**Interactive toy: baby tyrannosaur with clicker and toy steak**

**Who and why**
- Children from five up want a pet that answers them. It stands on two legs on a table or hard floor, indoors and dry.
- 300,000 sets a year.

**What it does**
- Bows from the hips by at least 35°, in 1 s or less.
- Nods its head by at least 25° and tilts it at least 18° each way.
- Opens its mouth by at least 25° and bites a toy steak of up to 10 g.
- Makes a quarter turn on the spot in 2 s or less.
- Makes sounds, and answers clicks, stroking, a hand before its nose, the steak and a pull on its tail.
- The child can pose the arms.
- The clicker needs no cells.

**Size and supply**
- In any pose at most 370 mm long, 160 mm wide and 240 mm high.
- At most 650 g with cells.
- Runs at 4.5 V on AA cells (IEC LR6, up to 14.5 × 50.5 mm).
- The tail is packed separately, and clicks on by hand.

**Children's hands**
- Any moving joint may be held or forced at any moment without damage.
- One foot held, the other pushed fore or aft with 50 N: nothing breaks.
- Tail and claws stay on under a 70 N pull.
- The mouth presses a finger with less than 5 N.
- The cells' cover opens only with a tool, and its screw stays in it.
- No loose piece fits the 31.7 mm small-parts cylinder.

**Maker**
- A toy factory that moulds plastics. Moulds should open straight, with slides only where nothing else works.
- Assembly is by hand with screwdrivers and simple fixtures. Head and body must close from one side, lying flat.

---

## What bowing and pulling hands demand

I put the hips 84 mm above the floor. At full bow I estimate the centre of mass 26 mm ahead of them. At the 650 g limit the hips must then hold 0.65 × 9.81 × 0.026 = 0.17 N m. The hard case is a child's hand: 50 N at a foot, 84 mm below the hip, twists one leg against the other with 4.2 N m. Strength is therefore set by hands, and the motors need protection from them.

## Feet that stay put

Walking would show life, but it means carrying the weight over one foot, 31 mm to the side. That takes 6.4 N × 31 mm = 0.20 N m about an extra driven axis in each leg, and the brief asks only for turning. So the legs are rigid, both are keyed to one axle, and the torso bows over them.

The axle is 6 mm hexagon steel, 50 mm long. Twisted by 4.2 N m it sees 4,200 / (0.188 × 6³) = 103 MPa. Two PA6-GF30 hubs join it to the legs, and the torso turns on their 12 mm journals.

## A hip drive that gives way

A size 130 motor gives about 0.7 mN m at 7,000 rpm. A train of 148:1 and a 12-tooth pinion on a sector of a 46-tooth wheel give 568:1 in all. A worm stage would hold the pose by itself, but at some 35 % efficiency it leaves 0.0007 × 568 × 0.35 = 0.14 N m, less than the 0.17 needed. Five spur meshes at 0.9 each leave 0.23 N m. The torso moves at 74°/s, so its 40° of travel takes 0.54 s.

Spur gears can be driven backward, so a clutch with four springy pawls sits on the output shaft and slips at 0.1 N m. At the snout, some 180 mm from the hips, that is 0.1 × 3.83 / 0.18 = 2.1 N. The gearbox's gears and clutch are acetal, greased, in an ABS case. They sit on 2.5 mm steel, and the first pinion on the motor's 2 mm shaft. The sector is PA6-GF30, in one piece with the left hub. A rotary sensor on each output shaft reports its angle.

## One crank for nod, tilt and bite

Separate nod and tilt drives would let the head take any pose. The brief asks for movement, not for each axis by itself, and a further motor, train and sensor in every toy buys nothing it wants. One gearbox, with the same case and gears as the hips', turns a crank. The crank leads a 20 mm lever round a cone of 15° half angle. The head nods 30° in all and tilts asin(sin 15° / sin 45°) = 21° each way.

At mid-stroke the crank's 68 N mm on a 5.2 mm throw gives 13 N, or 0.26 N m at the head. Its weight takes about 0.05. Near the crank's dead centres the gearbox's clutch no longer protects anything. So the lever drives the head through a 5 mm ball, pressed into its seat with 2.7 mm × 8.4 N/mm = 23 N at 16 mm radius. I estimate that it lets go at 0.55 N m, about 5 N on the snout, and drops in again at the next turn.

The yoke that carries the head is PA6-GF30, and so is the lever.

## A mouth that opens by itself

As the head rises, a finger on the yoke pushes the jaw frame's greased ramp and opens the jaw by up to 39°. A spring shuts it, so no motor can bite. The spring is of 0.5 mm wire, 6 mm across, with ten coils: 0.38 N/mm. Wide open it presses with 6.0 N at 10.2 mm, or 61 N mm, and on the way it reaches some 65. At the mouth's corner, 23 mm from the pin, a finger feels at most 2.8 N.

Shut, the spring still gives about 35 N mm less the jaw's weight. The tongue's switch needs 0.3 N × 52.5 mm = 16 N mm, so a bite on the steak is noticed.

## Turning on one wheel

A driven wheel under each foot would need two motors and leave the animal free to roll. I drive one, in the right foot, and let the left sole slide as a pivot. The 14 mm wheel at 200 rpm runs at 147 mm/s, about 70 mm from the other foot, so a quarter turn takes about 0.8 s. A stretched round belt slips at 10 mN m and spares the small gear motor, while turning needs about 4. The right sole stays 0.6 mm off the floor so that the wheel carries the weight. A skid, 0.3 mm clear, catches a tipping animal.

## Pieces that get pulled

The tail is soft TPE with a hard ABS cup cemented in. Two acetal prongs latch behind the cup's floor: 70 N / (2 × 0.7 × 4 mm) = 12.5 MPa. The plug slides 1.5 mm and works a switch. Claws are PVC, each with a T-shaped root that the sole shuts in. The TPE arms are glued to pins that turn in the torso's wall against friction.

## Cells, senses and wires

Three AA cells lie side by side under a door in the back. The door's M2.5 screw runs in a brass insert, and a clip keeps it in the door. The main board is screwed beneath the battery box.

A microphone hears the clicker, a copper plate under the crown feels stroking, and an infrared pair looks out of the nostrils. Nine thin wires pass the neck in a slack loop. The foot motor's lead crosses the right hip through a hole and an arc-shaped slot. The power switch has a four-way plug and the angle sensors have three-way ones, so switch and sensor cannot change places.

The clicker is a domed spring-steel leaf in an ABS case, and needs no cell.

## Shells for straight-opening moulds

At 300,000 a year every plastic piece is injection moulded. Torso, head, jaw and legs are halves with 2 to 2.2 mm walls, parted so that they draw straight. The sculpted skin leans 3° for this. Slides remain only where a hole, slot or pin lies across the draw, as in the nostrils, the ankles and the tongue. The horned brows overhang the skull, so they are PVC pieces of their own, glued on. Contacts are stamped, and the axle and jaw pin are cut from bar and wire.

## Building it on its right side

Gearboxes, head, feet and battery box are built first. The right torso half then lies flat with its leg on. Axle, drives, speaker, switches and head go in from above, and the leads are plugged with the battery box beside the torso. The box goes in, the sector meshes at its mark, and the left half closes with four screws from the left. The head also closes with four. The left leg follows. The tail is packed loose, because once clicked on it stays on. In service, the right sole unscrews and brings the wheel and its motor out.

## Check against the brief

- **Size:** met, about 330 × 137 × 210 mm at the extremes, of 370 × 160 × 240 allowed.
- **Mass:** 560 g by estimate; to be weighed.
- **Standing:** not shown. At full bow the centre of mass is some 26 mm ahead of the hips; left sole and wheel support it to 30, or 35 once the skid touches. It has to be worked out from weighed parts.
- **Supply:** met, three AA cells give 3 × 1.5 = 4.5 V, and the bay takes them up to 14.5 × 50.5 mm.
- **Bow:** met by calculation, 40° in 0.54 s against 35° in 1 s.
- **Nod and tilt:** 30° and 21° by geometry. I expect play to take up to 4° of nod, which leaves 26°; to be tested. The plays have still to be summed, and if less than 25° is left the crank needs more throw.
- **Mouth:** 39° by geometry, about 30° expected under load; to be tested. It opens only while the head is raised. A 10 g steak takes 0.1 N × 52.5 mm = 5 N mm of the 30 or so that shut the jaw.
- **Quarter turn:** 0.8 s by calculation; grip on real tables to be tested.
- **Sounds and answers:** speaker and sensors are in place; to be tested.
- **Arms:** 60° of travel, met with a limit: an arm rises fully only while the head leans away from it. How hard the returning head meets a raised arm has still to be worked out.
- **Forced joints:** missed at the tilt's ends. Hip, nod, jaw and wheel give way. The tilt gives way through the clutch except near its ends, where lever and crank bear the load. The head cannot turn sideways, so the yoke's stem bears that load; both to be tested. At the tilt's ends a hand's 50 N on the crown, 60 mm above the stem, puts 50 × 60 / 14 = 214 N on the crank and 214 × 7.8 / 1.53 = 1,090 MPa in its 2.5 mm shaft, which bends. Before release the crank must be made to give way there and spring back, but only past the load at which the head's ball lets go, 0.55 / 0.02 = 28 N at the crank, as any earlier give would eat into the 1° that nod has to spare. Its spring, how far it gives and the room for it beside the gearbox have still to be worked out.
- **50 N at a foot:** the axle holds. Bent over the 62 mm between the legs it sees at most 50 × 62 / 22.5 = 138 MPa besides the twist's 103, or about 225 MPa together; cold-drawn 11SMnPb30 yields above 400. The hubs' hexagon sockets bear on 14.2 mm of the axle and see 4,200 / (6 × 14.2) = 49 MPa or more at their corners. Moist PA6 yields at about 45 MPa, so both hubs are of PA6-GF30, which bears some 100 MPa when moist. Draft would make the axle bear only deep inside, so the sockets have none, and their cores must be polished. Hubs, legs and ankles are to be tested. The glass may wear the hip pinion and the torso's bearings, so both need a wear test.
- **70 N pull:** the barbs' 12.5 MPa is well below the 40 or so at which the ABS cup yields. But the pull also bends each prong inward, by 35 × 1.65 × 12.6² / (2 × 2,700 × 4.6) = 0.37 mm of its 0.7 mm hold, so the barbs must be deepened if they slip in the test. The claws' soft roots, the tail's glued cup and the torso's rib that stops the plug are to be tested.
- **Finger:** met by calculation, 2.8 N of the 5 allowed.
- **Cover and screw:** met. The screw needs a screwdriver, and its 4.5 mm clip can't pass the door's 2.8 mm hole.
- **Small parts:** met. The steak is 35.5 mm wide against the cylinder's 31.7, the clicker larger, and the tail too long.
- **Clicker without cells:** met.
- **Tail by hand:** about 17 N expected; to be tested.
- **Closing from one side:** met for head and body, whose screws all go in from the left. Besides screwdrivers, the hand work takes glue, soldering and simple press fixtures.

There is no brake: the friction of gears and motor must hold the pose; to be tested. There are no seals, so the toy must stay dry. The model doesn't yet have the change to the crank named above: its crank still can't give way.

design.py (build123d, millimetres) builds the pieces and their assembly, and ends with product, the parts list, where each made piece names the folder of its shop programs. Its other words: bodies: what moves as one, the first standing still; joins: how the copies of a body hold; joints: a tree, each at 0 in the pose drawn; stops: copies that meet at the end of a range; loops: pins that close a linkage; couples: gears, screws, belts and cables; followers: pushed along until they touch; springs: their two ends; cables: drawn only; order: each copy with the way it comes from, and how far; show: about six seconds of the product at work; along: threaded on before the wire is fixed; beside: lies by the product; bends: pressed aside as the other moves; yearly: how many are made in a year; spec: the ratings, loads, sizes and flows of such a product; drives: what moves each axis; tools: tool points with their payload. Part 1 of 4:

FILE: design.py
"""Interactive baby tyrannosaur, with its clicker and its steak."""

import cmath
import math
from bisect import bisect
from functools import cache
from itertools import accumulate

from build123d import *


# ---------------------------------------------------------------- main sizes
# The animal faces -x. Places in the side view are (x, z); h is the distance from the middle plane toward its left, -y.

HIP_HEIGHT = 84
NECK = (-55, 34)  # neck pivot, from the hip axis
JAW = (-29.5, 18)  # jaw pivot, from the neck pivot
SHOULDER = (-58, 13)
BOW, CRANK_PHASE = 25, -55
BOW_RANGE, JAW_OPEN = (-8, 32), 39  # under load, play and flexing leave the jaw about 30

WALL, RIB, PLAY, SHAFT_PLAY = 2.2, 1.4, 0.1, 0.15  # a moulding runs in a moulding with twice PLAY, a steel shaft with SHAFT_PLAY
DRAFT, SKIN_DRAFT, LEAD_IN = 0.6, 3, 0.4
FAR = 55  # ribs and posts run out to here, and end in the skin
SIDE, FLAT = Plane.XZ, Plane.XY

# Thread-forming screws: thread, length, head, head's height; pilot holes are 0.8 of the thread
SHELL_SCREW, SMALL_SCREW, HIP_SCREW = (2.6, 8, 4.9, 2.1), (2.2, 6.5, 4.2, 1.8), (2.9, 9.5, 5.6, 2.3)
PILOT, WELL_D, BOSS_D, SPIGOT, WELL_FLOOR = 0.8, 5.8, 5.6, 1, 3
TORSO_SCREWS = {(-25, 44): 15, (-55.5, 1.5): 15, (63, 6.5): 15, (58, 30): 13}  # place: depth of the pilot hole
HEAD_SCREWS = {(-73, 47): 10, (-14, 46.5): 15, (5, 10.5): 15, (-26, -1): 13}
JAW_SCREW, SHIN_SCREW = (-63, 20), (2, 38)

# ---------------------------------------------------------------- the skin
# Ribs run from belly to back in the side view. The torso's origin is on the hip axis, the head's and jaw's at the neck pivot, the leg's on the floor under the hip.

TORSO_RIBS = [
    (-80.5, 12.5, -37, 58, 30, 0.52, 2, 2.1), (-72, 1.5, -29, 59.5, 31.5, 0.55, 2.2, 2.4), (-61, -10.5, -19, 60, 33, 0.58, 2.3, 2.9),
    (-46, -23, -8, 58.5, 34, 0.6, 2.3, 3.1), (-24, -32, 5, 55.5, 34, 0.6, 2.5, 3.2), (0, -34, 20, 50.5, 33.5, 0.58, 2.7, 3.2),
    (24, -30, 37, 43, 32, 0.55, 2.8, 3.1), (44, -22, 54, 37, 28, 0.53, 2.6, 2.8), (62, -13, 71, 33, 22.5, 0.52, 2.3, 2.4), (76, -6.5, 88, 30, 17, 0.52, 2.1, 2.2)]
TORSO_STROKES = [
    [(-22, 22, 3, 0), (-12, 28.5, 3, 0.6), (3, 31, 3, 1), (18, 25, 3, 1), (28, 13, 3, 1), (31, -3, 3, 1), (28, -13, 3, 0)],  # lip over the thigh
    [(-58, 13, 11, 3)],  # shoulder
    [(-52, 26, 2, -0.3), (-44, 16, 2, -0.6), (-46, 2, 2, -0.3)], [(-45, 34, 2, 0), (-34, 24, 2, -0.5), (-30, 16, 2, 0)],
    [(-47, 44, 1.8, -0.2), (-39, 36, 1.8, -0.7), (-27, 28, 1.8, -0.5)], [(-53, -6, 1.8, -0.2), (-46, 6, 1.8, -0.6), (-34, 20, 1.8, -0.6), (-24, 25, 1.8, 0)],  # folds behind the collar and before the thigh
    [(-66, 22, 1.6, -0.2), (-58, 23.5, 1.6, -0.6), (-50, 20, 1.6, -0.6), (-47.5, 12, 1.6, -0.5)],  # wrinkle round the shoulder
    [(-34, 40, 2, 0), (0, 38, 2, -0.3), (40, 20, 2, -0.4), (80, 15, 2, -0.2)]]
TAIL_RIBS = [
    (76.4, -6.4, 88.4, 29.9, 16.8, 0.52, 2.1, 2.2), (91, -1, 100, 28, 13.3, 0.5, 2.1, 2.1), (110, 3.5, 117, 24, 10, 0.5, 2, 2), (129, 4.5, 135, 18, 7.2, 0.5, 2, 2),
    (143, 2, 148, 11, 5, 0.5, 2, 2), (151, -1, 155, 5.5, 3.7, 0.5, 2, 2), (154.5, -2, 157.3, 2.2, 2.5, 0.5, 2, 2), (156.6, -1.5, 157.6, 0, 0.9, 0.5, 2, 2)]
HEAD_RIBS = [
    (-108.6, 24, -98, 51.5, 2.2, 0.25, 2, 2), (-107.8, 22.5, -96.4, 53.7, 7, 0.25, 2, 1.9), (-104.8, 21, -94, 55.3, 12.5, 0.25, 2, 1.8), (-99.5, 19.5, -90.5, 56.3, 16.5, 0.25, 2, 1.7),
    (-90, 18, -84, 57.5, 19.5, 0.25, 2, 1.65), (-78, 16, -74, 59.5, 21.5, 0.27, 2, 1.65), (-66, 10, -64, 62, 25.5, 0.36, 2, 1.75), (-56, 0, -53, 64, 30.5, 0.41, 2.2, 1.9),
    (-46, -7, -40, 64.5, 32, 0.46, 2.3, 2.2), (-38, -8.5, -26, 64.5, 31.5, 0.47, 2.3, 2.4), (-33, -8.8, -13, 62, 29.5, 0.45, 2.2, 2.3), (-29.7, -9.8, -1, 53.5, 27.5, 0.44, 2.05, 2.2),
    (-27.3, -11.8, 6.5, 40, 26, 0.46, 2, 2), (-25.2, -14.2, 9.5, 26.5, 26, 0.5, 2, 2), (-22.4, -17.2, 16.5, 21.5, 26.4, 0.5, 2, 2), (-18.5, -21.3, 23, 14, 26.4, 0.5, 2, 2)]
HEAD_STROKES = [
    [(-102, 33, 2.5, 0.6), (-88, 28.5, 2.5, 1), (-76, 30, 2.5, 1), (-66, 32.5, 2.5, 1), (-52, 27.5, 3, 1.2)],  # lip
    [(-90, 41, 6, -1), (-76, 41, 7, -1.8)],  # hollow of the snout
    [(-57, 53, 9, 3)],  # eye socket
    [(-64, 44, 2, 0), (-57, 39.5, 2, 0.9), (-48, 41, 2, 0.9), (-43, 47, 2, 0.6), (-45, 56, 2, 1)],  # eyelid
    [(-38, 50, 5, -1.2), (-30, 47, 5, -1.2)], [(-24, 55, 2.2, 3), (-23.5, 48, 2.2, 2.5), (-24, 42, 1.8, 0.6)], [(-19.5, 55, 1.6, -0.4), (-19.5, 42, 1.6, -0.4)],  # temple and ear flap
    [(-100, 41, 1.6, 0), (-90, 35.5, 1.6, 0.6), (-76, 35.5, 1.6, 0.5), (-68, 41, 1.6, 0)],  # rim of the hollow
    [(-17, 42, 1.6, -0.3), (-10, 32, 1.6, -0.7), (-8, 18, 1.6, -0.3)], [(-9, 46, 1.6, -0.3), (-3, 34, 1.6, -0.7), (-3, 22, 1.6, -0.2)]]  # neck folds
BROW_LEAN, BROW_BASE = 41, 38  # the brow stands on a plane that leans outward, this far from the neck pivot
BROW_RIBS = [
    (-96.5, 29.5, -96.5, 32, 2, 0.5, 2, 2), (-94, 28, -94, 33.5, 7.2, 0.5, 2.2, 2.2), (-85, 26.5, -85, 34.5, 10, 0.5, 2.2, 2.2), (-74, 23.5, -74, 35, 14.2, 0.5, 2.2, 2.2), (-64, 23, -64, 35.5, 21.5, 0.5, 2.2, 2.2),
    (-54, 22, -54, 35, 29.5, 0.45, 2.3, 2.1), (-46, 19.5, -46, 35, 29, 0.47, 2.2, 2.1), (-38, 15, -38, 34, 25, 0.5, 2.2, 2.2), (-30, 16, -30, 33, 23, 0.5, 2.4, 2.4), (-26, 19, -26, 31, 21.5, 0.5, 2.4, 2.4), (-22, 23, -22, 27, 14, 0.5, 2, 2)]
BROW_POCKET = [(-60, 27), (-50, 24.5), (-39, 22), (-39, 26.5), (-50, 30), (-60, 31.5)]
JAW_RIBS = [
    (-97.5, 19, -100.5, 31, 1.8, 0.5, 2, 2), (-95.8, 15.5, -99.8, 32, 5.5, 0.5, 2.1, 2.1), (-92.5, 12.3, -96.8, 33, 9.8, 0.48, 2.3, 2.2), (-88, 10, -91, 34, 13, 0.44, 2.4, 2.1),
    (-81, 9, -83, 35, 15.5, 0.42, 2.5, 2.1), (-72, 8.5, -73, 36, 18, 0.36, 2.5, 2), (-62, 6, -62, 38, 22.5, 0.36, 2.4, 2), (-52, 1.5, -52, 42, 28.5, 0.38, 2.5, 2.4),
    (-42, -5, -42, 45, 33, 0.45, 2.6, 2.8), (-30, -11, -30, 46, 34.5, 0.5, 2.7, 2.8), (-20, -12, -20, 46, 33.5, 0.52, 2.8, 2.8), (-9, -12, -9, 46, 29.5, 0.52, 2.8, 2.8)]
JAW_STROKES = [[(-90, 15, 2, 0), (-72, 15, 2, -0.5), (-56, 12, 2, -0.5), (-44, 6, 2, 0)], [(-52, 22, 4, -1)],
               *([(x, z, 1.8, 0.5)] for x in range(-46, -15, 5) for z in range(7 + x % 2 * 2, 32, 5))]  # scales on the cheek
LEG_RIBS = [
    (-4, 110.5, 4, 110.5, 1.5, 0.5, 2, 2), (-10, 108.5, 10, 108.5, 5, 0.5, 2, 2), (-17, 104, 17, 104, 9.5, 0.5, 2.1, 2.1), (-23.5, 96, 23.5, 96, 13.5, 0.5, 2.2, 2.3),
    (-27, 84, 26.5, 84, 16.5, 0.5, 2.3, 2.4), (-28.5, 72, 25, 71, 16.5, 0.47, 2.4, 2.4), (-28.5, 60, 19.5, 59, 15, 0.42, 2.5, 2.3), (-26.5, 49, 13, 51, 13, 0.38, 2.5, 2.1),
    (-20, 41, 14, 44, 11.5, 0.42, 2.3, 2.2), (-16, 37.7, 16.4, 40, 11, 0.44, 2.3, 2.1), (-12, 34.5, 15, 36, 10.5, 0.5, 2.3, 2.3), (-9.5, 27, 15.5, 27, 10.5, 0.5, 2.3, 2.3)]
LEG_INSIDE = [1.5, 3.6, 4.4, 4.4, 4.4, 4.4, 4.4, 6.5, 10, 10.2, 10.5, 10.5]  # heights of the same ribs on the inner shell
LEG_STROKES = [[(-6, 102, 2, 0), (-16, 84, 2, -0.6), (-20, 60, 2, -0.3)], [(4, 98, 2, 0), (-7, 78, 2, -0.5), (-13, 58, 2, -0.2)],
               [(-15, 97, 1.5, -0.2), (-22, 84, 1.5, -0.5), (-25, 62, 1.5, -0.3)], [(16, 92, 1.5, -0.2), (6, 74, 1.5, -0.5), (-5, 59, 1.5, -0.3)], [(21, 84, 1.5, -0.2), (15, 70, 1.5, -0.5), (6, 58, 1.5, -0.3)],
               [(12, 52, 2, -0.6), (2, 50, 2, -1), (-8, 52, 2, 0)], [(-20, 50, 6, 0.8)]]
# Toes and claws stand on the floor: their ribs lie in the top view.
TOES = [
    [(-36, -15.5, -36, -29, 10.5, 0.5, 2.4, 2.4), (-24, -16, -24, -30, 12, 0.5, 2.4, 2.4), (-12, -18, -12, -32, 16.5, 0.5, 2.3, 2.3), (-4, -20.5, -4, -33, 22.5, 0.5, 2.3, 2.3), (3, -24, 3, -33, 22, 0.5, 2.3, 2.3)],
    [(-40, -31, -35, -53, 15, 0.5, 2.4, 2.4), (-27, -27, -22, -50, 16, 0.5, 2.3, 2.3), (-16, -25, -12, -45, 20, 0.5, 2.2, 2.2), (-9, -24, -6, -41, 24.5, 0.5, 2.2, 2.2), (0, -26, 1, -38, 23.5, 0.5, 2.2, 2.2)],
    [(-32, -54.5, -25, -67, 11, 0.5, 2.4, 2.4), (-21, -45, -13, -61, 12.5, 0.5, 2.4, 2.4), (-10, -37, -1, -54, 15.5, 0.5, 2.3, 2.3), (-2, -32, 8, -46.5, 20.5, 0.5, 2.2, 2.2), (4, -29, 11, -38, 20, 0.5, 2.2, 2.2)]]
ANKLE_RIBS = [(-9.5, 27, 15.5, 27, 10.5, 0.5, 2.3, 2.3), (-11, 20, 16.5, 20, 11.2, 0.5, 2.3, 2.3), (-14, 11, 19, 11, 13, 0.5, 2.3, 2.3), (-16, 1.5, 20, 1.5, 14, 0.5, 2.3, 2.3)]
ARM_RIBS = [
    (-2, 6.3, 2, 6.3, 1.2, 0.5, 2, 2), (-5, 4.3, 5, 4.3, 3.6, 0.5, 2, 2), (-6.6, 0.5, 6.6, -0.5, 5, 0.5, 2, 2), (-7.8, -6, 5.6, -8.2, 5, 0.5, 2.2, 2.2), (-8.4, -11.5, 1.8, -16, 4.5, 0.5, 2.2, 2.2), (-9, -13.2, -3.5, -21.5, 4.2, 0.5, 2, 2),
    (-10, -13.4, -9.5, -22.5, 4, 0.5, 2, 2), (-11.2, -12.4, -16.5, -17.5, 3.8, 0.5, 2, 2), (-19, -2, -24, -7.5, 3.5, 0.5, 2, 2), (-25, 1.8, -27, -5, 3.8, 0.5, 2, 2), (-31, 2, -31, -4.3, 4.2, 0.5, 2, 2), (-34, 0.5, -33.6, -3.5, 3, 0.5, 2, 2)]
CLAW_SHAPE = [(0, 1, 1), (0.4, 0.94, 0.9), (0.75, 0.62, 0.58), (0.93, 0.3, 0.28), (1, 0.1, 0.1)]  # shares of length, width and height
BIG_CLAW, SMALL_CLAW, CLAW_Z, CLAW_WALL = (20.5, 19, 14.5), (13, 12, 10.5), 0.6, 1.9
STEAK_RIBS = [
    (-26, -8, -26, 0, 5, 0.5, 2.5, 2.5), (-25, -12, -25, 5, 9, 0.5, 3.5, 3.5), (-21, -15.5, -21, 12, 11, 0.5, 5, 5), (-12, -17.5, -12, 18, 11, 0.5, 6, 6), (-3, -15, -3, 17, 11, 0.5, 6, 6),
    (7, -10, 7, 12, 11, 0.5, 5, 5), (17, -7.5, 17, 9, 11, 0.5, 4.5, 4.5), (23, -6, 23, 6.5, 10, 0.5, 3.5, 3.5), (26, -3, 26, 3, 5, 0.5, 2.5, 2.5)]

# ---------------------------------------------------------------- head and jaw
LIP = [(-112, 34), (-104.5, 31.3), (-98, 28.3), (-88, 26.3), (-78, 27.5), (-68, 30.3), (-62, 30), (-56, 27.5), (-51, 25.3)]
CHEEK_R, CHEEK_GAP, JAW_RIM = 17, 0.6, 24.6
THROAT = [(24.35, -1), (23.2, 8), (21, 14), (18.4, 20), (15, 25)]  # radius and h of the barrel that the jaw swings round
EYE, EYE_H, EYE_D, EYE_BALL, EYE_OFF, EYE_GAZE = (-53.5, 50), 13, 17.6, 14, 4.7, 117  # the ball's centre lies off the eye's, so that it looks up and ahead
NOSTRIL_H, NOSTRIL_Z, NOSE_PAD, IR_D = 5.5, 44, -92, 5
PALATE_Z, PALATE_T, GUM_T = 31.4, 1.6, 1.2
UPPER_TEETH = [(-101.2, 2.2, 3.4, 26), (-99.6, 6.5, 3.6, 25.5), (-96.5, 10.8, 4.6, 21.5), (-90.5, 14.3, 4.6, 21), (-84, 16.2, 4.6, 21), (-78, 17.5, 4.6, 21.8), (-71, 19.3, 5.2, 22.5), (-64.5, 21.8, 4.6, 24.8)]  # x, h, diameter, z of the tip
LOWER_TEETH = [
    (-96.7, 1.6, 2.6, 28.3), (-95.2, 4.6, 2.6, 28.3), (-92.7, 7.1, 2.8, 28.5), (-89.5, 8.9, 3, 28.8), (-86, 10.2, 3, 28.8), (-82.2, 11.1, 3, 28.8), (-78.2, 11.9, 3, 28.8), (-74.2, 12.6, 3, 28.5)]
GUM_LUGS, GUM_LUG, GUM_PEG_D, GUM_PEG_Z = [(-88.5, 8.5), (-78, 11)], (4.6, 2), 2.2, 22.2  # x and h, length and thickness; each hangs on a peg of the jaw
TONGUE, TONGUE_PIN, TONGUE_PRESS = (-72, 21.5), 2.4, 8.5  # pivot, its pins, degrees of travel
TONGUE_RIBS = [(-92.5, -1.5, -92.5, 1.5, 1, 0.5, 2, 2), (-90.5, -4, -90.5, 4, 2, 0.5, 2.4, 2.4), (-85, -6.6, -85, 6.6, 2.8, 0.5, 2.6, 2.6), (-73, -8, -73, 8, 3, 0.5, 2.8, 2.8), (-60, -8, -60, 8, 2.6, 0.5, 2.8, 2.8)]
TONGUE_Z, TONGUE_CHEEK, TONGUE_SWITCH = 24.6, 7.6, (-82, 17.3)
TONGUE_STROKES = [[(-85, 0, 6.5, 3.6), (-82, 0, 6.5, 3.6)], [(-80, 0, 1.5, 0), (-74, 0, 1.5, -0.5), (-62, 0, 1.5, -0.5)]]  # its hump stands 2 above the teeth, so that food bears on it
LEVER_T, JAW_PIN_D, JAW_PIN_L = 4, 3, 60
HORN_ANGLE, HORN_L, HORN_W, FINGER_D = 78, 16.5, 4, 4  # the jaw frame's horn, and the yoke's finger that pushes it
FINGER_AT = 10  # where the finger bears on the horn with the jaw wide open
RAMP_LEAN, RAMP_L = 28, 8  # from there the horn's back is a greased ramp that leans toward the finger: the jaw opens early, and the neck's play takes little from its gape
JAW_STOP_R, JAW_STOP_ANGLE = 25, 170  # the shut jaw's frame rests on the end of its slot in the throat, with the tongue clear of the palate
# The spring shuts the jaw with 30 N mm more than its weight takes; the tongue's switch, 0.3 N at 52.5 from the jaw pin, needs 16
SPRING_AT, SPRING_D, SPRING_WIRE, SPRING_FITTED, SPRING_FREE, SPRING_COILS = 13.5, 6, 0.5, 20, 27, 10
HEAD_BOARD, HEAD_BOARD_SIZE, HEAD_BOARD_HOLES = (-50.5, 50), (29, 17), [(11, -4), (11, 4.5)]
HEAD_BOARD_REST = (-11.8, 0)
HEAD_SOCKETS = {"neck": (0.5, -5.5, 0), "emitter": (-11.5, 3, 270), "receiver": (-11.5, -3, 270), "tongue": (-4.5, 5.5, 180), "touch": (5, 5.5, 180)}  # x, y and turn
TOUCH_PLATE, TOUCH_SIZE, TOUCH_CORNER, TOUCH_HOLE = (-31, 60.6), (22, 14, 0.2), 3, 2  # glued flat on a pad under the crown

# ---------------------------------------------------------------- neck
# One crank swings the head's lever round a cone: the head nods and tilts in turn, and as it rises the yoke's finger opens the jaw.
CRANK_AXIS, CONE, NOD_MIDDLE = -45, 15, 6
LEVER_L, BALL_D, LEVER_EYE = 20, 4.6, 8.4
NOD_PIN_D, NOD_PIN_L, YOKE_D, YOKE_H, FIN_T = 4, 28, 12.4, 8, 3
STEM_ROOT_D, STEM_D, STEM_BEARING, STEM_WALL, STEM_COLLAR = 7, 10, (21, 32), 2.5, 0.6
# The lever drives the head through a ball that 23 N press into its seat. That lets go at 0.55 N m, 5 N on the snout or 2 N on the open jaw, wherever the crank stands, and drops in again at the crank's next turn.
DETENT_R, DETENT_WAY, DETENT_SPAN, DETENT_BALL, DETENT_SEAT = 16, 205, 80, 5, 4.2
DETENT_SPRING_D, DETENT_WIRE, DETENT_FITTED, DETENT_FREE, DETENT_COILS = 4.6, 0.8, 12, 14.7, 9
NECK_BOX_AT, NECK_BOX_TURN, LID_TAB = 27.5, -5, (25.5, 10, 8)  # the tabs' reach, width and depth

# ---------------------------------------------------------------- gearbox, one in the hips and one in the neck
MODULE, SHIFT, BACKLASH = 0.5, 0.3, 0.1
GEAR_PLAY, GEAR_CLOSE = 0.1, 0.05  # the centres stand closer by so much: with all play taken up, the last mesh keeps a contact ratio of 1.2
MOTOR_TEETH, PINION_TEETH, WHEEL_TEETH = 10, 12, 40
WHEEL_T, COMPOUND_L, LAYER, FIRST_LAYER = 2.2, 5, 2.6, 0.4
SHAFT_D, SHAFT_ENDS, IDLER_ENDS, CASE_WALL, CASE_DEPTH, CASE_R = 2.5, (-4.2, 19.4), (-3.4, 12.6), 1.6, 12, 10.9
CASE_BOSSES, CASE_BOSS_D, CASE_BOSS_BACK = [(6.5, -12.6), (-6.6, 13.4)], 5, 3
CLUTCH_R, CLUTCH_WEB, CLUTCH_DETENTS, DETENT_DEPTH, HUB_D = 7.4, 1, 24, 0.7, 5
PAWL_T, PAWL_BITE, PAWL_SPOKE = 1, 0.45, 2.4
OUTPUT_AT, OUTPUT_L, SHAFT_ACROSS = 14, 5.4, 2.1  # both ends of the shaft have a flat on the same side
ROTOR_D, ROTOR_ACROSS = 4, 3.5  # the sensor's D-hole, as in the Murata SV03; it reads 166 degrees either way from where its flat faces the motor
GATE_R, GATE_PAD_D = 5.4, 2
MOTOR_D, MOTOR_FLATS, MOTOR_L, MOTOR_CAP, MOTOR_BOSS, MOTOR_SHAFT, MOTOR_SHAFT_L, MOTOR_SOCKET = 20.1, 15.1, 25, 5, 6.1, 2, 9, 9  # size 130
MOTOR_FROM_OUTPUT, MOTOR_REAR_BOSS, MOTOR_STOP_D, SENSOR = 14.5, 1.5, 6, (11, 11, 2.1)
IDLER_AT = MODULE * (PINION_TEETH + WHEEL_TEETH) / 2 - GEAR_CLOSE
MOTOR_ANGLE = math.degrees(math.acos((IDLER_AT**2 + MOTOR_FROM_OUTPUT**2 - (MODULE * (MOTOR_TEETH + WHEEL_TEETH) / 2) ** 2) / (2 * IDLER_AT * MOTOR_FROM_OUTPUT)))
BOX_RATIO = WHEEL_TEETH / MOTOR_TEETH * (WHEEL_TEETH / PINION_TEETH) ** 3
CLUTCH_AT, SHAFT_SHOULDERS = FIRST_LAYER + 3 * LAYER, (-CASE_WALL - PLAY, OUTPUT_AT)

# ---------------------------------------------------------------- hips and legs
HIP_MODULE, SECTOR_TEETH, SECTOR_CUT, HIP_BOX_WAY, HIP_BOX_TURN, HIP_BOX_H = 0.8, 46, 9, 12, 8, 3.8
HIP_RECESS_R, HIP_RECESS_H, HIP_WALL_H, HIP_BOSS_H = 28, 26, 24, 21.6
AXLE_AF, AXLE_L, JOURNAL_D, KEY_AF, KEY_H, HUB_START = 6, 50, 12, 10, 40, 10.4
LEG_H, ANKLE_Z, SOLE_T, HIP_WELL_D = 31, 27, 1.5, 8.2
ANKLE_SPIGOT, ANKLE_SPIGOT_L, ANKLE_WALL, ANKLE_PEG_D = (20, 15.6), 6, 1.8, 3  # an oval that both shells of the leg close round, each with a peg through its wall
CLAW_NECK, CLAW_FLANGE, CLAW_ROOT_Z = 4.4, (1.8, 7.6), 6  # a T behind each claw stands in a notch of its toe, and the sole shuts it in
LEG_PEG, LEG_WIRE_R, LEG_WIRE_D = (-13, 62), 13, 6.5  # a two-way PicoBlade plug is 5.3 across its corners
WHEEL_AT, WHEEL_H, WHEEL_D, WHEEL_W, TYRE_CORD = -18, 38, 14, 3.2, 2  # in the right foot, under the animal's centre of mass
FOOT_MOTOR_AT, SPINDLE_D, FOOT_WALLS, FOOT_WALL_T = -3.5, 3, (28.4, 40.8), 2  # two walls, half in the sole and half in the foot, bear the wheel and clamp the motor
BELT_H, BELT_CORD, PULLEY_D, PULLEY_W = 24.6, 1.5, 7, 3  # the belt is stretched by 16 % and slips at 10 mN m, so the motor is neither stalled nor driven backward
FOOT_MOTOR = (6, 19, 2, 3.5)  # diameter, length, shaft, shaft's length
TYRE_STRETCH, SOLE_GAP, SOLE_SEAT, SKID = 0.25, 0.6, 4.2, (-35.5, 36)  # the right sole stays clear of the floor: the foot stands on the wheel, and a skid under its middle toe catches it if it tips
SKID_GAP = 0.3  # more than the loaded tyre sinks, so that the skid takes no weight off the wheel
SOLE_SCREWS = {(-29.2, 40): 9.5, (12.6, 34): 13}  # place: depth of the pilot hole

# ---------------------------------------------------------------- torso
DOOR_SEAM, DOOR_CORNERS, DOOR_GAP = [(-14.5, 68), (-19, 55.1), (-18.6, 52.7), (-16.6, 51.2), (15, 41.8), (45, 30), (50, 48)], [0, 1, 3, 5, 6], 0.3
BAY, BAY_TILT, BAY_SIZE, BAY_FLOOR, BAY_RIM, BAY_WALL = (10.5, 38.3), -18, (58.6, 44.4), -7.3, 2, 1.6  # for three AA cells (IEC LR6)
CELL_D, CELL_L, CELL_PITCH, DOOR_SCREW_AT, DOOR_SEAT = 14.3, 50.3, 14.7, 40, 7
BAY_TABS, BAY_TAB = (-16, 16), (7, 26.6)
DOOR_SCREW, DOOR_SEAT_T, INSERT_D, INSERT_L = (2.5, 8, 5, 2.1), 1.8, 3.5, 4  # M2.5, in a brass insert
CLIP_D, CLIP_T, CLIP_GROOVE, CLIP_RECESS = 4.5, 0.5, 1.9, 1  # DIN 6799 1.9 keeps the screw in the door
CLIP_Z, INSERT_Z = DOOR_SEAT - 4 * PLAY - CLIP_T, DOOR_SEAT - CLIP_RECESS  # the screw can rock by 4 degrees, as it lifts the door about its hooks
CONTACT_T, CONTACT_W, CONTACT_AT, CONTACT_BASE, CONTACT_TONGUE, CONTACT_R, CONTACT_BARB = 0.2, 13, 28.5, 3.2, 6, 1.2, 0.3
CONTACT_BENDS, CONTACT_LEAD = [(7.3, 80), (0.25, 80), (3.6, 40)], 0.8  # the straight before each bend, and its angle; a cell of 49.5 to 50.5 presses each tongue back 0.5 to 1, with 3 to 6 N
CONTACT_HOLE, LEAD_HOLE, END_TONGUES, BRIDGE_TONGUES = 1.5, 27.1, [0], [-CELL_PITCH / 2, CELL_PITCH / 2]
PLUG_PITCH, PLUG_DEPTH = 1.25, 2.5  # Molex PicoBlade; the battery has a JST PH
BOARD_T, BOARD_CORNER, BOARD_HOLE = 1.6, 2, 2.5
MAIN_BOARD, MAIN_BOARD_SIZE, MAIN_BOARD_HOLES, BOARD_STAND = -6.5, (37, 44), [(-14, -7.35), (14, 7.35)], 3.3
MAIN_BOARD_RESTS = [(3, -15.5), (-3, 15.5)]  # posts that back the rows of sockets
MAIN_SOCKETS = {  # none faces the hip's sector
    "battery": (12, -17.5, 0), "foot motor": (4.5, -18.5, 0), "hip motor": (-2.5, -18.5, 0), "neck motor": (-8, -18.5, 0), "speaker": (15.5, -1, 90), "hip sensor": (15.5, -7.5, 90),
    "tail": (-14.3, -17.5, 270), "switch": (-15.5, -0.7, 270), "microphone": (0.8, 18.5, 180), "head": (-9, 18.5, 180), "neck sensor": (-15.5, 10, 270)}  # x, y and turn
SOCKET_D, SOCKET_H, ARM_H, ARM_PEG, ARM_SQUARE = 15.4, 26.4, 31, 7, 4.4
ARM_RANGE, ARM_LUG, ARM_PINCH = (-55, 5), (4.6, 10), 0.3  # the lug's radius and half angle; how far the arm's collar is squeezed
SPEAKER, SPEAKER_D, SPEAKER_H, SPEAKER_RIM = (11, -25), 28, 5, 1.1
MIC, MIC_D, MIC_L, MIC_HOLE = (-29.5, 56), 6, 2.7, 2.6
SLIDE_SWITCH, SLIDE_TILT, SLIDE_SIZE, SLIDE_TRAVEL = (52, -12), 27, (10.6, 4.4, 4.5), 4
SWITCH_W, PLUNGER_D, PLUNGER_L, SWITCH_TRAVEL = 6, 2, 3, 1.5
TAIL_ROOT, TAIL_WAY, TAIL_SWITCH = (82, 12), -8, (-8.2, 10.4)
TAIL_POCKET = [(-6, -14, 16, 14.5), (16, -5.5, 15, 10), (35, 0, 13.5, 6.8), (52, 2, 10.5, 4), (63, 2.6, 6.6, 2)]  # along, bottom, top, half width
SHANK, CUP, CUP_WALL = (-2, 5), (3.2, 16), 1.6  # the plug's shank, and where the socket's cup begins and ends
PRONG_ROOT, PRONG_T, PRONG_GAP, BARB, BARB_L = 3.5, 2.4, 2, 0.8, 2.4  # the tail clicks on with about 17 N; 70 N of pull put 13 MPa on the barbs

# Where the leads are soldered to the bought parts
MOTOR_LUGS, SWITCH_LUGS, DIODE_LUGS = ([(-x, 0, z), (x, 0, z)] for x, z in ((6.6, -MOTOR_L - 2), (1.2, -SWITCH_W / 2 - 0.8), (1.27, -4)))
SENSOR_LUGS = [(-SENSOR[0] / 2 - 1.7, y, 0.3 - SENSOR[2] - CASE_WALL) for y in (-2.5, 0, 2.5)]

# ---------------------------------------------------------------- clicker and steak
CLICKER = [(-31, -24.5), (31, -24.5), (38, -18), (38, 20), (35, 24), (31.5, 24), (31.5, 12.5), (29, 10), (21, 10), (18.5, 12.5), (18.5, 23), (17, 25), (-12.5, 25), (-14.5, 23.5), (-31, 23.5), (-34.5, 20.5), (-34.5, 14.5), (-38, 12), (-38, -17.5)]
CLICKER_PANELS = [
    [(-30.5, -23.7), (18, -23.7), (18, -14), (1.5, 3), (-2.5, 3), (-12, 12.5), (-35, 12.5), (-37.2, 11), (-37.2, -17)],
    [(-13, 22.5), (-2, 11), (7, 11), (26, -8.3), (37.2, -8.3), (37.2, 19.6), (34.6, 23.2), (32.3, 23.2), (32.3, 12.2), (29.3, 9.2), (20.7, 9.2), (17.7, 12.2), (17.7, 22.7), (16.6, 24.2), (-12, 24.2)]]
CLICKER_HALF, CLICKER_WALL, PANEL_T = 7, 1.8, 0.8
CLICKER_SCREWS, CLICKER_STUDS = [(27, -16), (-6, 17)], [(-33.5, 8.3), (15, -20.5), (34.5, -4.6)]
BUTTON, BUTTON_D, BUTTON_RIM, BUTTON_TRAVEL = (-18.5, -4.5), 22, 1.2, 2.7
CLICKER_VENTS, VENT_R, VENT_W = [(-14, 27), (-49, 27), (-83, 27), (200, 42)], 14.6, 3.2  # direction and span round the button
LEAF, LEAF_CORNER, LEAF_CLAMP, LEAF_HOLE, LEAF_PRELOAD, LEAF_PINCH, LEAF_TIP = (32, 15, 0.15), 1.5, 11, 3, 0.5, 0.06, 3
DOME_AT, DOME_D, DOME_H = -0.3, 12, 0.25  # 1.7 times as deep as the leaf is thick; the stroke bows it back by 0.3
STEAK_PLACE, CLICKER_PLACE = (-90, -18, 25), (146, -22, -30)  # x, y and turn on the floor; the clicker stands on its end

# ---------------------------------------------------------------- sculpted bodies

def eased(rows, step):
    """Rows at even steps, on curves that pass through the given ones and never overshoot them."""
    gaps = [max(math.dist(a[:2], b[:2]), math.dist(a[2:4], b[2:4]), abs(a[4] - b[4])) for a, b in zip(rows, rows[1:])]
    rates = [[(v - u) / h for u, v in zip(a, b)] for a, b, h in zip(rows, rows[1:], gaps)]
    slopes = [rates[0], *([2 * p * q / (p + q) if p * q > 0 else 0 for p, q in zip(a, b)] for a, b in zip(rates, rates[1:])), rates[-1]]
    marks, count, out = [0, *accumulate(gaps)], round(sum(gaps) / step), []
    for i in range(count + 1):
        k = min(bisect(marks, s := i * marks[-1] / count), len(gaps)) - 1
        t, h = (s - marks[k]) / gaps[k], gaps[k]
        out.append([(1 + 2 * t) * (1 - t) ** 2 * a + t * (1 - t) ** 2 * h * p + t * t * (3 - 2 * t) * b + t * t * (t - 1) * h * q for a, b, p, q in zip(rows[k], rows[k + 1], slopes[k], slopes[k + 1])])
    return out


def arch(rib, count):
    """Evenly spaced points (along the rib, above it) of its section, which leans in from both feet by the skin's draft."""
    length, (height, crest, *fullness) = math.dist(rib[:2], rib[2:4]), rib[4:]
    fine = []
    for k in range(121):
        turn = math.pi * (1 - math.cos(math.pi * k / 120)) / 2
        power, reach = 2 / fullness[k > 60], length * (1 - crest if k > 60 else -crest)
        rise = abs(math.sin(turn)) ** power if 0 < k < 120 else 0
        lean = min(math.tan(math.radians(SKIN_DRAFT)) * height / abs(reach), 0.4)
        fine.append(complex(length * crest + reach * (1 - lean * rise) * abs(math.cos(turn)) ** power, height * rise))
    run = [0, *accumulate(abs(q - p) for p, q in zip(fine, fine[1:]))]
    spots = [(bisect(run, s := run[-1] * k / (count - 1)) - 1, s) for k in range(1, count - 1)]
    return [fine[0], *(fine[i] + (fine[i + 1] - fine[i]) * (s - run[i]) / (run[i + 1] - run[i]) for i, s in spots), fine[-1]]


def swell(strokes, at):
    """How far the strokes lift the skin at a place. A stroke is a line of (u, v, radius, lift)."""
    total = 0
    for stroke in strokes:
        lifts = []
        for p, q in zip(stroke, stroke[1:] or stroke):
            a, way = complex(*p[:2]), complex(*q[:2]) - complex(*p[:2])
            t = min(max(((at - a) / way).real, 0), 1) if way else 0
            lifts.append((p[3] + (q[3] - p[3]) * t) * math.exp(-(abs(at - a - way * t) / (p[2] + (q[2] - p[2]) * t)) ** 2))
        total += max(lifts, key=abs)
    return total


def normals(net):
    """The outward normal at each point of a net of sections."""
    rows, last = [], len(net[0]) - 1
    for k, row in enumerate(net):
        before, after = net[max(k - 1, 0)], net[min(k + 1, len(net) - 1)]
        rows.append([(after[i] - before[i]).cross(row[i + 1] - row[i - 1] if 0 < i < last else Vector(0, 0, -1 if i else 1)).normalized() for i in range(last + 1)])
    way = math.copysign(1, rows[len(net) // 2][last // 2].Z)
    return [[n * way for n in row] for row in rows]


def squared(row, outward, shift, draft):
    """An end section, laid flat in a plane that leans in from its feet, and moved along the body."""
    across = (row[-1] - row[0]).cross(Vector(0, 0, 1)).normalized()
    across *= math.copysign(1, across.dot(outward))
    return [p + across * (shift * across.dot(outward) - (p - row[0]).dot(across) - math.tan(math.radians(draft)) * p.Z) for p in row]


def steadied(line):
    """One more point close to each end of a line keeps a spline from swinging there."""
    return [line[0], line[0] * 0.95 + line[1] * 0.05, *line[1:-1], line[-1] * 0.95 + line[-2] * 0.05, line[-1]]


def sculpt(ribs, plane=Plane.XZ, wall=0, strokes=(), fold=None, grain=None, scales=None, step=3, points=25, back=0, past=(0, 0)):
    """A smooth half body on a plane, through ribs (u0, v0, u1, v1, height, where the crest lies along the rib, fullness before it, fullness after it).
    fold(u, v) is the depth of the creases that run round it, grain(u, v) of those that run along it, and scales(u, v) of the grooves that part it into plates.
    With wall it is the room inside: that reaches 0.5 behind the plane, and past its open ends.
    With back, the share of its height that it has behind the plane, it is a whole body."""
    net, strokes = [], [s for s in strokes if not wall or s[0][2] > 3.5]
    for rib in eased(ribs, step):
        foot, along = complex(*rib[:2]), complex(rib[2] - rib[0], rib[3] - rib[1]) / math.dist(rib[:2], rib[2:4])
        if not wall or rib[4] > wall + 1.5:
            places = [(foot + along * spot.real, spot.imag) for spot in arch(rib, points)]
            net.append([Vector(at.real, at.imag, h + swell(strokes, at) * min(1.5 * h / rib[4], 1) ** 2) for at, h in places])

    def sunk(k, i, p, n):
        if wall or not 1 < k < len(net) - 2:
            return wall
        wavering = lambda line, along: min(max(0.8 + math.sin(line * line + along), 0), 1)
        facing = min(max(1.6 * n.Z - 0.2, 0), 1)  # grooves along the body fade toward the parting, for draft
        shares = ((fold, (k % 3 == 2) * wavering(k, 11 * i / points)), (grain, (i % 4 == 2) * wavering(i, k / 5) * facing), (scales, (k % 3 == 2 or (i + (k // 3) ** 2) % 3 == 0) * facing))
        return max(share * depth(p.X, p.Y) if depth else 0 for depth, share in shares)

    net = [[p - n * sunk(k, i, p, n) for i, (p, n) in enumerate(zip(row, ways))] for k, (row, ways) in enumerate(zip(net, normals(net)))]
    if wall:
        net = [[Vector(row[0].X, row[0].Y, -0.5), *row[1:-1], Vector(row[-1].X, row[-1].Y, -0.5)] for row in net]
    for end, inner, shift in ((0, 1, past[0]), (-1, -2, past[1])):
        net[end] = squared(net[end], (net[end][points // 2] - net[inner][points // 2]).normalized(), shift, 0 if back else DRAFT)
    net = list(zip(*(steadied(line) for line in zip(*map(steadied, net)))))
    skin = Face.make_surface_from_array_of_points(net, tol=0, min_deg=3, max_deg=3)  # a bicubic surface through every point
    rims = skin.edges().sort_by(lambda e: e.position_at(0.5).Z)
    chords = [Edge.make_line(e @ 0, e @ 1) for e in rims[2:]]
    half = Solid(Shell([skin, Face(Wire([*rims[:2], *chords])), *(Face(Wire([e, c])) for e, c in zip(rims[2:], chords))])).fix()
    if back:
        half += half.transform_geometry(Matrix([[1, 0, 0, 0], [0, 1, 0, 0], [0, 0, -back, 0]]))
    return plane * half


# ---------------------------------------------------------------- features

def polar(r, angle, at=(0, 0)):
    return at[0] + r * math.cos(math.radians(angle)), at[1] + r * math.sin(math.radians(angle))


def moved(points, at, angle=0):
    """Points of a sketch, turned and set at a place."""
    return [((p := complex(*at) + complex(*point) * cmath.rect(1, math.radians(angle))).real, p.imag) for point in points]


def oblong(length, width, at=(0, 0), angle=0):
    return moved([(-length / 2, -width / 2), (length / 2, -width / 2), (length / 2, width / 2), (-length / 2, width / 2)], at, angle)


def hexagon(flats, at=(0, 0)):
    return [polar(flats / math.sqrt(3), 60 * k, at) for k in range(6)]


def grown(points, by):
    """An outline moved outward."""
    ring = [complex(*p) for p in points]
    turn = math.copysign(1, sum((a.conjugate() * b).imag for a, b in zip(ring, ring[1:] + ring[:1])))
    out = []
    for before, p, after in zip(ring[-1:] + ring, ring, ring[1:] + ring[:1]):
        m, n = (-1j * turn * way / abs(way) for way in (p - before, after - p))
        out.append(p + by * (m + n) / (1 + (m * n.conjugate()).real))
    return [(p.real, p.imag) for p in out]


def outline(points, h, corners=None):
    """A closed outline at height h, smooth between its corners."""
    ring, marks = [(*p, h) for p in [*points, points[0]]], [*(corners or range(len(points))), len(points)]
    return Wire([Edge.make_line(ring[a], ring[b]) if b == a + 1 else Edge.make_spline(ring[a:b + 1]) for a, b in zip(marks, marks[1:])])


def slab(points, h0, h1, draft=DRAFT, plane=SIDE, corners=None):
    """An outline at h0, drawn out to h1. It widens on the way by the draft, or narrows if that is negative."""
    if not draft:
        return plane * Solid.extrude(Face(outline(points, h0, corners)), (0, 0, h1 - h0))
    far = grown(points, math.tan(math.radians(draft)) * abs(h1 - h0))
    return plane * Solid.make_loft([outline(points, h0, corners), outline(far, h1, corners)], ruled=True)


def post(at, d, h0, h1, draft=DRAFT, plane=SIDE):
    """A round slab."""
    base = Plane((*at, h0), x_dir=(0.8, 0.6, 0), z_dir=(0, 0, h1 - h0))
    far = d / 2 + math.tan(math.radians(draft)) * abs(h1 - h0)
    return plane * (Solid.make_cone(d / 2, far, abs(h1 - h0), base) if draft else Solid.make_cylinder(d / 2, abs(h1 - h0), base))


def fan(at, r, start, end, h0, h1):
    """A slab in the shape of a sector."""
    return slab([at, *(polar(r, start + (end - start) * k / 4, at) for k in range(5))], h0, h1, -DRAFT * (h1 - h0 > 10), corners=[0, 1, 5])


def turned(profile, place=Location(), corners=None):
    """A profile of (radius, height), revolved."""
    return place * Solid.revolve(Face(Plane.XZ * outline(profile, 0, corners)), 360, Axis.Z)


def side(at, h=0, turn=0):
    """A place in the side view, with its z toward the left."""
    return SIDE.location * Pos(*at, h) * Rot(0, 0, turn)


def frame(at, angle=0):
    """A place on the middle plane, with its x along an angle of the side view."""
    return Pos(at[0], 0, at[1]) * Rot(0, -angle, 0)


def lead_in(at, d, h0, way=1, plane=SIDE):
    """The chamfer at the mouth of a bore that runs on from h0."""
    return post(at, d + 2 * LEAD_IN, h0, h0 + way * 2 * LEAD_IN, -45, plane)


def tube(at, d, bore, h0, depth):
    """A hollow post from the skin, with its mouth at h0."""
    return post(at, d, h0, FAR) - post(at, bore, h0, h0 + depth, -DRAFT) - lead_in(at, bore, h0)


def cradle(at, angle, size, h0, depth):
    """Four ribs round a part, with a ledge behind it, or a solid back if it is narrow."""
    walls = slab(oblong(size[0] + 2 * RIB, size[1] + 2 * RIB, at, angle), h0, FAR)
    pocket = slab(oblong(size[0] + PLAY, size[1] + PLAY, at, angle), h0, depth + PLAY, -DRAFT if depth - h0 > 2.9 else 0)
    pocket += slab(oblong(size[0] + PLAY + 2 * LEAD_IN, size[1] + PLAY + 2 * LEAD_IN, at, angle), h0, h0 + 1.5 * LEAD_IN, -45)
    if min(size) > 5:
        pocket += slab(oblong(size[0] - 1.5, size[1] - 1.5, at, angle), depth, FAR, -DRAFT)
    return walls - pocket


def screw_column(at, meet=0):
    """The left half's column round a screw well, with the seat for the right half's boss."""
    seat = post(at, BOSS_D + 2 * PLAY, meet, meet + SPIGOT, 0) + lead_in(at, BOSS_D + 2 * PLAY, meet)
    return post(at, WELL_D + 2.6, meet, FAR) - seat - post(at, SHELL_SCREW[0] + 0.3, meet, meet + WELL_FLOOR + 1, 0)


def screw_well(at, meet=0):
    return post(at, WELL_D, meet + WELL_FLOOR, FAR)


def screw_boss(at, depth, meet=0):
    """The right half's boss, which reaches into the left half's column."""
    return tube(at, BOSS_D, PILOT * SHELL_SCREW[0], -meet - SPIGOT, depth + meet + SPIGOT)


def boss_end(at, meet=0):
    """What of that boss lies past the parting."""
    return post(at, BOSS_D, -meet - SPIGOT, 1) - post(at, PILOT * SHELL_SCREW[0], -meet - SPIGOT, 1, -DRAFT) - lead_in(at, PILOT * SHELL_SCREW[0], -meet - SPIGOT)


def d_shape(d, across, z0, z1, turn=0):
    """A round along z with one flat, which faces along turn."""
    with BuildSketch(Plane.XY.offset(z0)) as sketch:
        Circle(d / 2)
        with Locations(polar(across, turn)):
            Rectangle(d, d, rotation=turn, mode=Mode.SUBTRACT)
    return Solid.extrude(sketch.sketch.face(), (0, 0, z1 - z0))


def oval(at, size, z0, z1, draft):
    """An upright slab in the shape of an ellipse."""
    grow = math.tan(math.radians(draft)) * abs(z1 - z0)
    return Solid.make_loft([Wire.make_ellipse(size[0] / 2 + by, size[1] / 2 + by, Plane((*at, z))) for z, by in ((z0, 0), (z1, grow))], ruled=True)


def lever_sketch(path, width):
    with BuildSketch() as sketch:
        for a, b in zip(path, path[1:]):
            with Locations(((a[0] + b[0]) / 2, (a[1] + b[1]) / 2)):
                SlotCenterToCenter(math.dist(a, b), width, rotation=math.degrees(math.atan2(b[1] - a[1], b[0] - a[0])))
    return SIDE * sketch.sketch


def gear_face(module, teeth, shift, count=None):
    """Involute teeth of 20 degrees, one of them along x; with count, a sector of so many."""
    pitch, pressure = module * teeth / 2, math.radians(20)
    base, root, tip = pitch * math.cos(pressure), pitch - module * (1.25 - shift), pitch + module * (1 + shift - 0.1 * (teeth < 14))
    involute = lambda r: math.tan(a := math.acos(min(base / r, 1))) - a
    half = lambda r: math.degrees((module * (math.pi / 2 + 2 * shift * math.tan(pressure)) - BACKLASH / 2) / (2 * pitch) + involute(pitch) - involute(r))
    foot, edges = max(base, root), []
    numbers = range(teeth) if count is None else range(-(count // 2), count // 2 + 1)
    for k in numbers:
        spot = lambda r, way, k=k: polar(r, 360 * k / teeth + way * half(r))
        for way in (-1, 1):
            edges.append(Edge.make_three_point_arc(spot(foot, way), spot((2 * foot + tip) / 3, way), spot(tip, way)))
            if root < foot:
                edges.append(Edge.make_line(spot(root, way), spot(foot, way)))
        edges.append(Edge.make_line(spot(tip, -1), spot(tip, 1)))
        if count is None or k < numbers[-1]:
            edges.append(Edge.make_line(spot(root, 1), spot(root, -1, k + 1)))
    if count:
        edges += [Edge.make_line((0, 0), spot(root, way, k)) for way, k in ((-1, numbers[0]), (1, numbers[-1]))]
    return Face(Wire(edges))


def meshing(angle, teeth, way, other_teeth):
    """How a gear is turned that lies along way from one turned by angle."""
    return way + 180 + (180 - (angle - way) * teeth) / other_teeth


def shell(form, room, left=True):
    """A moulded shell: its outer form less the room inside. Right-hand shells are drawn left-handed and mirrored."""
    with BuildPart() as piece:
        add(form)
        add(room, mode=Mode.SUBTRACT)
        if not left:
            mirror(about=SIDE, mode=Mode.REPLACE)
    return piece.part


def mirrored(shape):
    with BuildPart() as piece:
        add(shape)
        mirror(about=SIDE, mode=Mode.REPLACE)
    return piece.part


# ---------------------------------------------------------------- head

SPRING_SEAT = moved([(SPRING_AT, HORN_W / 2 + 1)], JAW, HORN_ANGLE)[0]
SPRING_WAY = HORN_ANGLE + 90 + JAW_OPEN / 2  # square to the horn with the jaw half open
SPRING_END = polar(SPRING_FITTED, SPRING_WAY, SPRING_SEAT)
DETENT = polar(DETENT_R, DETENT_WAY)
DETENT_H = (LEVER_T - DETENT_SEAT) / 2 + DETENT_BALL / math.sqrt(2)  # the ball's centre, toward the right
DETENT_SPRING_H = DETENT_H + math.sqrt((DETENT_BALL / 2) ** 2 - (DETENT_SPRING_D / 2 - DETENT_WIRE) ** 2)
BROW_PLACES = [Rot(way * BROW_LEAN, 0, 0) * Pos(0, 0, BROW_BASE) for way in (1, -1)]


@cache
def head_skin():
    scaly = lambda x, z: 0.25 * (-68 < x and z > 36 or -14 < x and z > 20 + x / 2 or -98 < x and z > 47)  # lip, hollow and the skirt of the neck are smooth
    return sculpt(HEAD_RIBS[::-1], strokes=HEAD_STROKES, fold=lambda x, z: 0.3 * (-50 < x < 6 and z > 42), scales=scaly, step=1.6, points=53)

def cheek_line(radius, last):
    return [polar(radius + 2.4, 143, JAW), *(polar(radius, 115 + (last - 115) * k / 6, JAW) for k in range(7))]


def throat(by=0):
    profile = [(r + by, h + by * (h / THROAT[-1][1]) ** 2) for r, h in THROAT]
    return turned([*profile, (0, profile[-1][1]), (0, profile[0][1])], side(JAW, turn=90), [0, 4, 5, 6])


def jaw_sweep(lip, by=0):
    """What the jaw passes through, round the throat."""
    cheek = cheek_line(CHEEK_R + CHEEK_GAP, JAW_OPEN - 88)
    chin = polar(18, JAW_OPEN + 182, cheek[-1])
    points, last = [*lip, *cheek, chin, (chin[0] - 2, -15), (lip[0][0], -15)], len(lip) + len(cheek) - 1
    return slab(grown(points, by), -1, FAR, corners=[0, len(lip) - 1, *range(last, len(points))]) - throat(-by)


def eye_socket():
    return post(EYE, EYE_D + 2 * PLAY, EYE_H, FAR)


def nostril():
    return Solid.make_cylinder(IR_D / 2 + PLAY, FAR, Plane((NOSE_PAD, -NOSTRIL_H, NOSTRIL_Z), z_dir=(-1, 0, 0)))


@cache
def head_form(left):
    with BuildPart() as form:
        add(head_skin())
        add([jaw_sweep(LIP), eye_socket()], mode=Mode.SUBTRACT)
        if left:
            add([screw_well(at) for at in HEAD_SCREWS], mode=Mode.SUBTRACT)
        else:
            add([boss_end(at) for at in HEAD_SCREWS])
    return form.part


@cache
def head_room(left):
    with BuildPart() as room:
        add(sculpt(HEAD_RIBS, wall=WALL, strokes=HEAD_STROKES, step=3, points=29, past=(0, 1.5)))
        add(jaw_sweep(LIP[-2:], 2), mode=Mode.SUBTRACT)
        add(fan(JAW, CHEEK_R + 5, -70, 118, -0.5, 18.3))  # the cheek's recess ends in a blunt edge
        add(slab([JAW, polar(27, JAW_STOP_ANGLE, JAW), polar(30, 200, JAW), polar(27, 226, JAW)], -0.5, LEVER_T / 2 + 3, -DRAFT))  # slot for the jaw frame and its leads
        add(slab(oblong(8, SPRING_D + 2, polar(-3.9, SPRING_WAY, SPRING_END), SPRING_WAY), -0.5, SPRING_D / 2 + 0.8, -DRAFT))
        add(post(JAW, JAW_PIN_D + 4, 6 + PLAY * 2, FAR), mode=Mode.SUBTRACT)  # jaw bearing
        add(post(JAW, JAW_PIN_D + 2 * PLAY, THROAT[-1][1] + 1, 5))
        add(tube((0, 0), NOD_PIN_D + 4, NOD_PIN_D + 2 * PLAY, YOKE_H + 2 * PLAY, 15), mode=Mode.SUBTRACT)  # nod bearing
        add(post(EYE, EYE_D + 3, EYE_H - RIB, FAR), mode=Mode.SUBTRACT)
        add([post(EYE, EYE_D - 3, EYE_H - 3, EYE_H + 1, 0), *(post((x, -h), d + 2 * PLAY, PALATE_Z + 0.3 + PLAY, 24, 0, FLAT) for x, h, d, _ in UPPER_TEETH[2:])])
        add(slab(oblong(1.6, 8.4, (NOSE_PAD - 0.95, NOSTRIL_Z)), 0, FAR), mode=Mode.SUBTRACT)  # rib behind the nostril
        for x in (NOSE_PAD + 7, -64):  # ribs over the palate
            add(slab(oblong(RIB, 4, (x, PALATE_Z + PALATE_T + 2.25)), 0, FAR), mode=Mode.SUBTRACT)
        add(slab(oblong(2, SPRING_D + 2.8, polar(1.04, SPRING_WAY, SPRING_END), SPRING_WAY), 0, FAR), mode=Mode.SUBTRACT)  # seat of the jaw spring
        for across, h in ((-1, 0), (0, SPRING_D / 2 + 0.2), (1, 0)):
            add(slab(moved(oblong(3.5, 1.2, (-0.7, across * (SPRING_D / 2 + 0.8))), SPRING_END, SPRING_WAY), h, FAR), mode=Mode.SUBTRACT)
        add(slab(oblong(TOUCH_SIZE[0] + 1, 8, (TOUCH_PLATE[0], TOUCH_PLATE[1] + TOUCH_SIZE[2] + 4.08)), 0, FAR), mode=Mode.SUBTRACT)  # pad for the touch plate
        if left:
            add([screw_column(at) for at in HEAD_SCREWS], mode=Mode.SUBTRACT)
            add(tube(DETENT, 6.4, 2.6, LEVER_T / 2, 16), mode=Mode.SUBTRACT)  # backs the lever against the ball
        else:
            add([screw_boss(at, depth) for at, depth in HEAD_SCREWS.items()], mode=Mode.SUBTRACT)
            mouth = LEVER_T / 2 + 3 * PLAY
            add(tube(DETENT, DETENT_BALL + 3.4, DETENT_BALL + SHAFT_PLAY, mouth, DETENT_SPRING_H + DETENT_FITTED - mouth), mode=Mode.SUBTRACT)  # guides the ball and its spring
            add([tube(at, 4.8, PILOT * SMALL_SCREW[0], BOARD_T / 2, 11) for at in moved(HEAD_BOARD_HOLES, HEAD_BOARD)], mode=Mode.SUBTRACT)
            add(post(moved([HEAD_BOARD_REST], HEAD_BOARD)[0], 2.2, BOARD_T / 2, EYE_H - 1), mode=Mode.SUBTRACT)  # backs the board where plugs are pushed in
    return room.part


def make_head(left):
    with BuildPart() as head:
        add(shell(head_form(left), head_room(left)))
        add(nostril(), mode=Mode.SUBTRACT)
        if not left:
            mirror(about=SIDE, mode=Mode.REPLACE)
    return head.part


def make_head_left():
    return make_head(True)


def make_head_right():
    return make_head(False)


@cache
def brow_form():
    return sculpt(BROW_RIBS, FLAT, fold=lambda x, z: 0.8, step=2, points=25)


@cache
def brow_room():
    """The skull, with a gap for glue, the eye, and a pocket in the horn."""
    with BuildPart() as room:
        add([Pos(0, 0, PLAY) * BROW_PLACES[0].inverse() * half for half in (head_skin(), head_skin().mirror(SIDE))])
        add([BROW_PLACES[0].inverse() * eye_socket(), slab(BROW_POCKET, 8, 22, -4, FLAT)])
    return room.part


@cache
def make_brow_left():
    """The horn overhangs the skull's parting, so the brow is a moulding of its own."""
    return shell(brow_form(), brow_room())


def make_brow_right():
    return mirrored(make_brow_left())


def make_eye():
    with BuildPart() as eye:
        for wall, mode in ((0, Mode.ADD), (1.4, Mode.SUBTRACT)):
            add(post((0, 0), EYE_D - 2 * wall, 0, EYE_BALL, -DRAFT, FLAT) & Pos(-EYE_OFF, 0, 0) * Rot(0, 0, 180) * Solid.make_sphere(EYE_BALL - wall), mode=mode)
    return eye.part


def tooth(x, y, d, root, tip):
    length = tip - root
    return turned([(d / 2, 0), (0.44 * d, 0.5 * length), (0.3 * d, 0.82 * length), (0.12 * d, length), (0, length), (0, 0)], Pos(x, y, root), [0, 3, 4, 5])


def tooth_line(teeth, by, back=3):
    """The line round both rows of teeth, moved outward."""
    row = [(x, h) for x, h, *_ in teeth]
    row += [(row[-1][0] + k * back, row[-1][1] + k * back / 5) for k in (1, 2)]
    return grown([*row[::-1], *((x, -h) for x, h in row)], by)[1:-1]


@cache
def make_upper_teeth_left():
    with BuildPart() as teeth:
        line = tooth_line(UPPER_TEETH, -0.3, 5.5)
        add(slab(line, PALATE_Z, PALATE_Z + PALATE_T, 0, FLAT, [0, len(line) - 1]))  # palate
        split(bisect_by=SIDE)
        add([tooth(x, -h, d, PALATE_Z + 0.3, tip) for x, h, d, tip in UPPER_TEETH])
    return teeth.part


def make_upper_teeth_right():
    return mirrored(make_upper_teeth_left())


def gum_holes(way):
    return [post((x, GUM_PEG_Z), GUM_PEG_D + 2 * PLAY, way * (h - GUM_LUG[1] / 2 - 0.1), way * FAR, 0) for x, h in GUM_LUGS]


def make_lower_teeth():
    with BuildPart() as teeth:
        outer, inner = tooth_line(LOWER_TEETH, 2.1), tooth_line(LOWER_TEETH, -2)
        add(slab([*outer, *inner[::-1]], JAW_RIM, JAW_RIM + GUM_T, 0, Plane.XY, [0, len(outer) - 1, len(outer), 2 * len(outer) - 1]))  # gum
        add([tooth(x, way * h, d, JAW_RIM + GUM_T - 0.2, tip) for x, h, d, tip in LOWER_TEETH for way in (1, -1)])
        add([slab(oblong(*GUM_LUG, (x, way * h)), JAW_RIM + GUM_T, GUM_PEG_Z - GUM_LUG[0] / 2, -DRAFT, FLAT) for x, h in GUM_LUGS for way in (1, -1)])
        add([*gum_holes(1), *gum_holes(-1)], mode=Mode.SUBTRACT)
    return teeth.part


def make_touch_plate():
    with BuildPart() as plate:
        with BuildSketch():
            RectangleRounded(*TOUCH_SIZE[:2], TOUCH_CORNER)
            Circle(TOUCH_HOLE / 2, mode=Mode.SUBTRACT)  # the lead is soldered here
        extrude(amount=TOUCH_SIZE[2])
    return plate.part


def circuit_board(size, holes):
    with BuildPart() as board:
        with BuildSketch():
            RectangleRounded(*size, BOARD_CORNER)
            with Locations(*holes):
                Circle(BOARD_HOLE / 2, mode=Mode.SUBTRACT)
        extrude(amount=BOARD_T)
    return board.part


def make_head_board():
    return circuit_board(HEAD_BOARD_SIZE, HEAD_BOARD_HOLES)


# ---------------------------------------------------------------- jaw

JAW_MEET = LEVER_T / 2 + PLAY / 2  # the jaw's screw clamps the frame between the halves


@cache
def jaw_form(left):
    cheek = cheek_line(CHEEK_R, -90)
    rim = [(-108, JAW_RIM), (-70, JAW_RIM), (-66.5, 28.6), *((x, z - 0.8) for x, z in LIP[-3:])]
    points, last = [*rim, *cheek, (-47, cheek[-1][1]), (-54, -8), (-108, -8)], len(rim) + len(cheek) - 1
    with BuildPart() as form:
        add(sculpt(JAW_RIBS, strokes=JAW_STROKES, fold=lambda x, z: 0.25 * (-90 < x < -48 and z < 14), scales=lambda x, z: 0.3 * (z < 19 and x < -48 or z < 7), step=1.7, points=45))
        add(slab(points, 0, FAR, -DRAFT, corners=[0, 1, 2, len(rim) - 1, last, last + 1, last + 2, last + 3]), mode=Mode.INTERSECT)
        if left:
            add(screw_well(JAW_SCREW, JAW_MEET), mode=Mode.SUBTRACT)
        else:
            add(boss_end(JAW_SCREW, JAW_MEET))
    return form.part
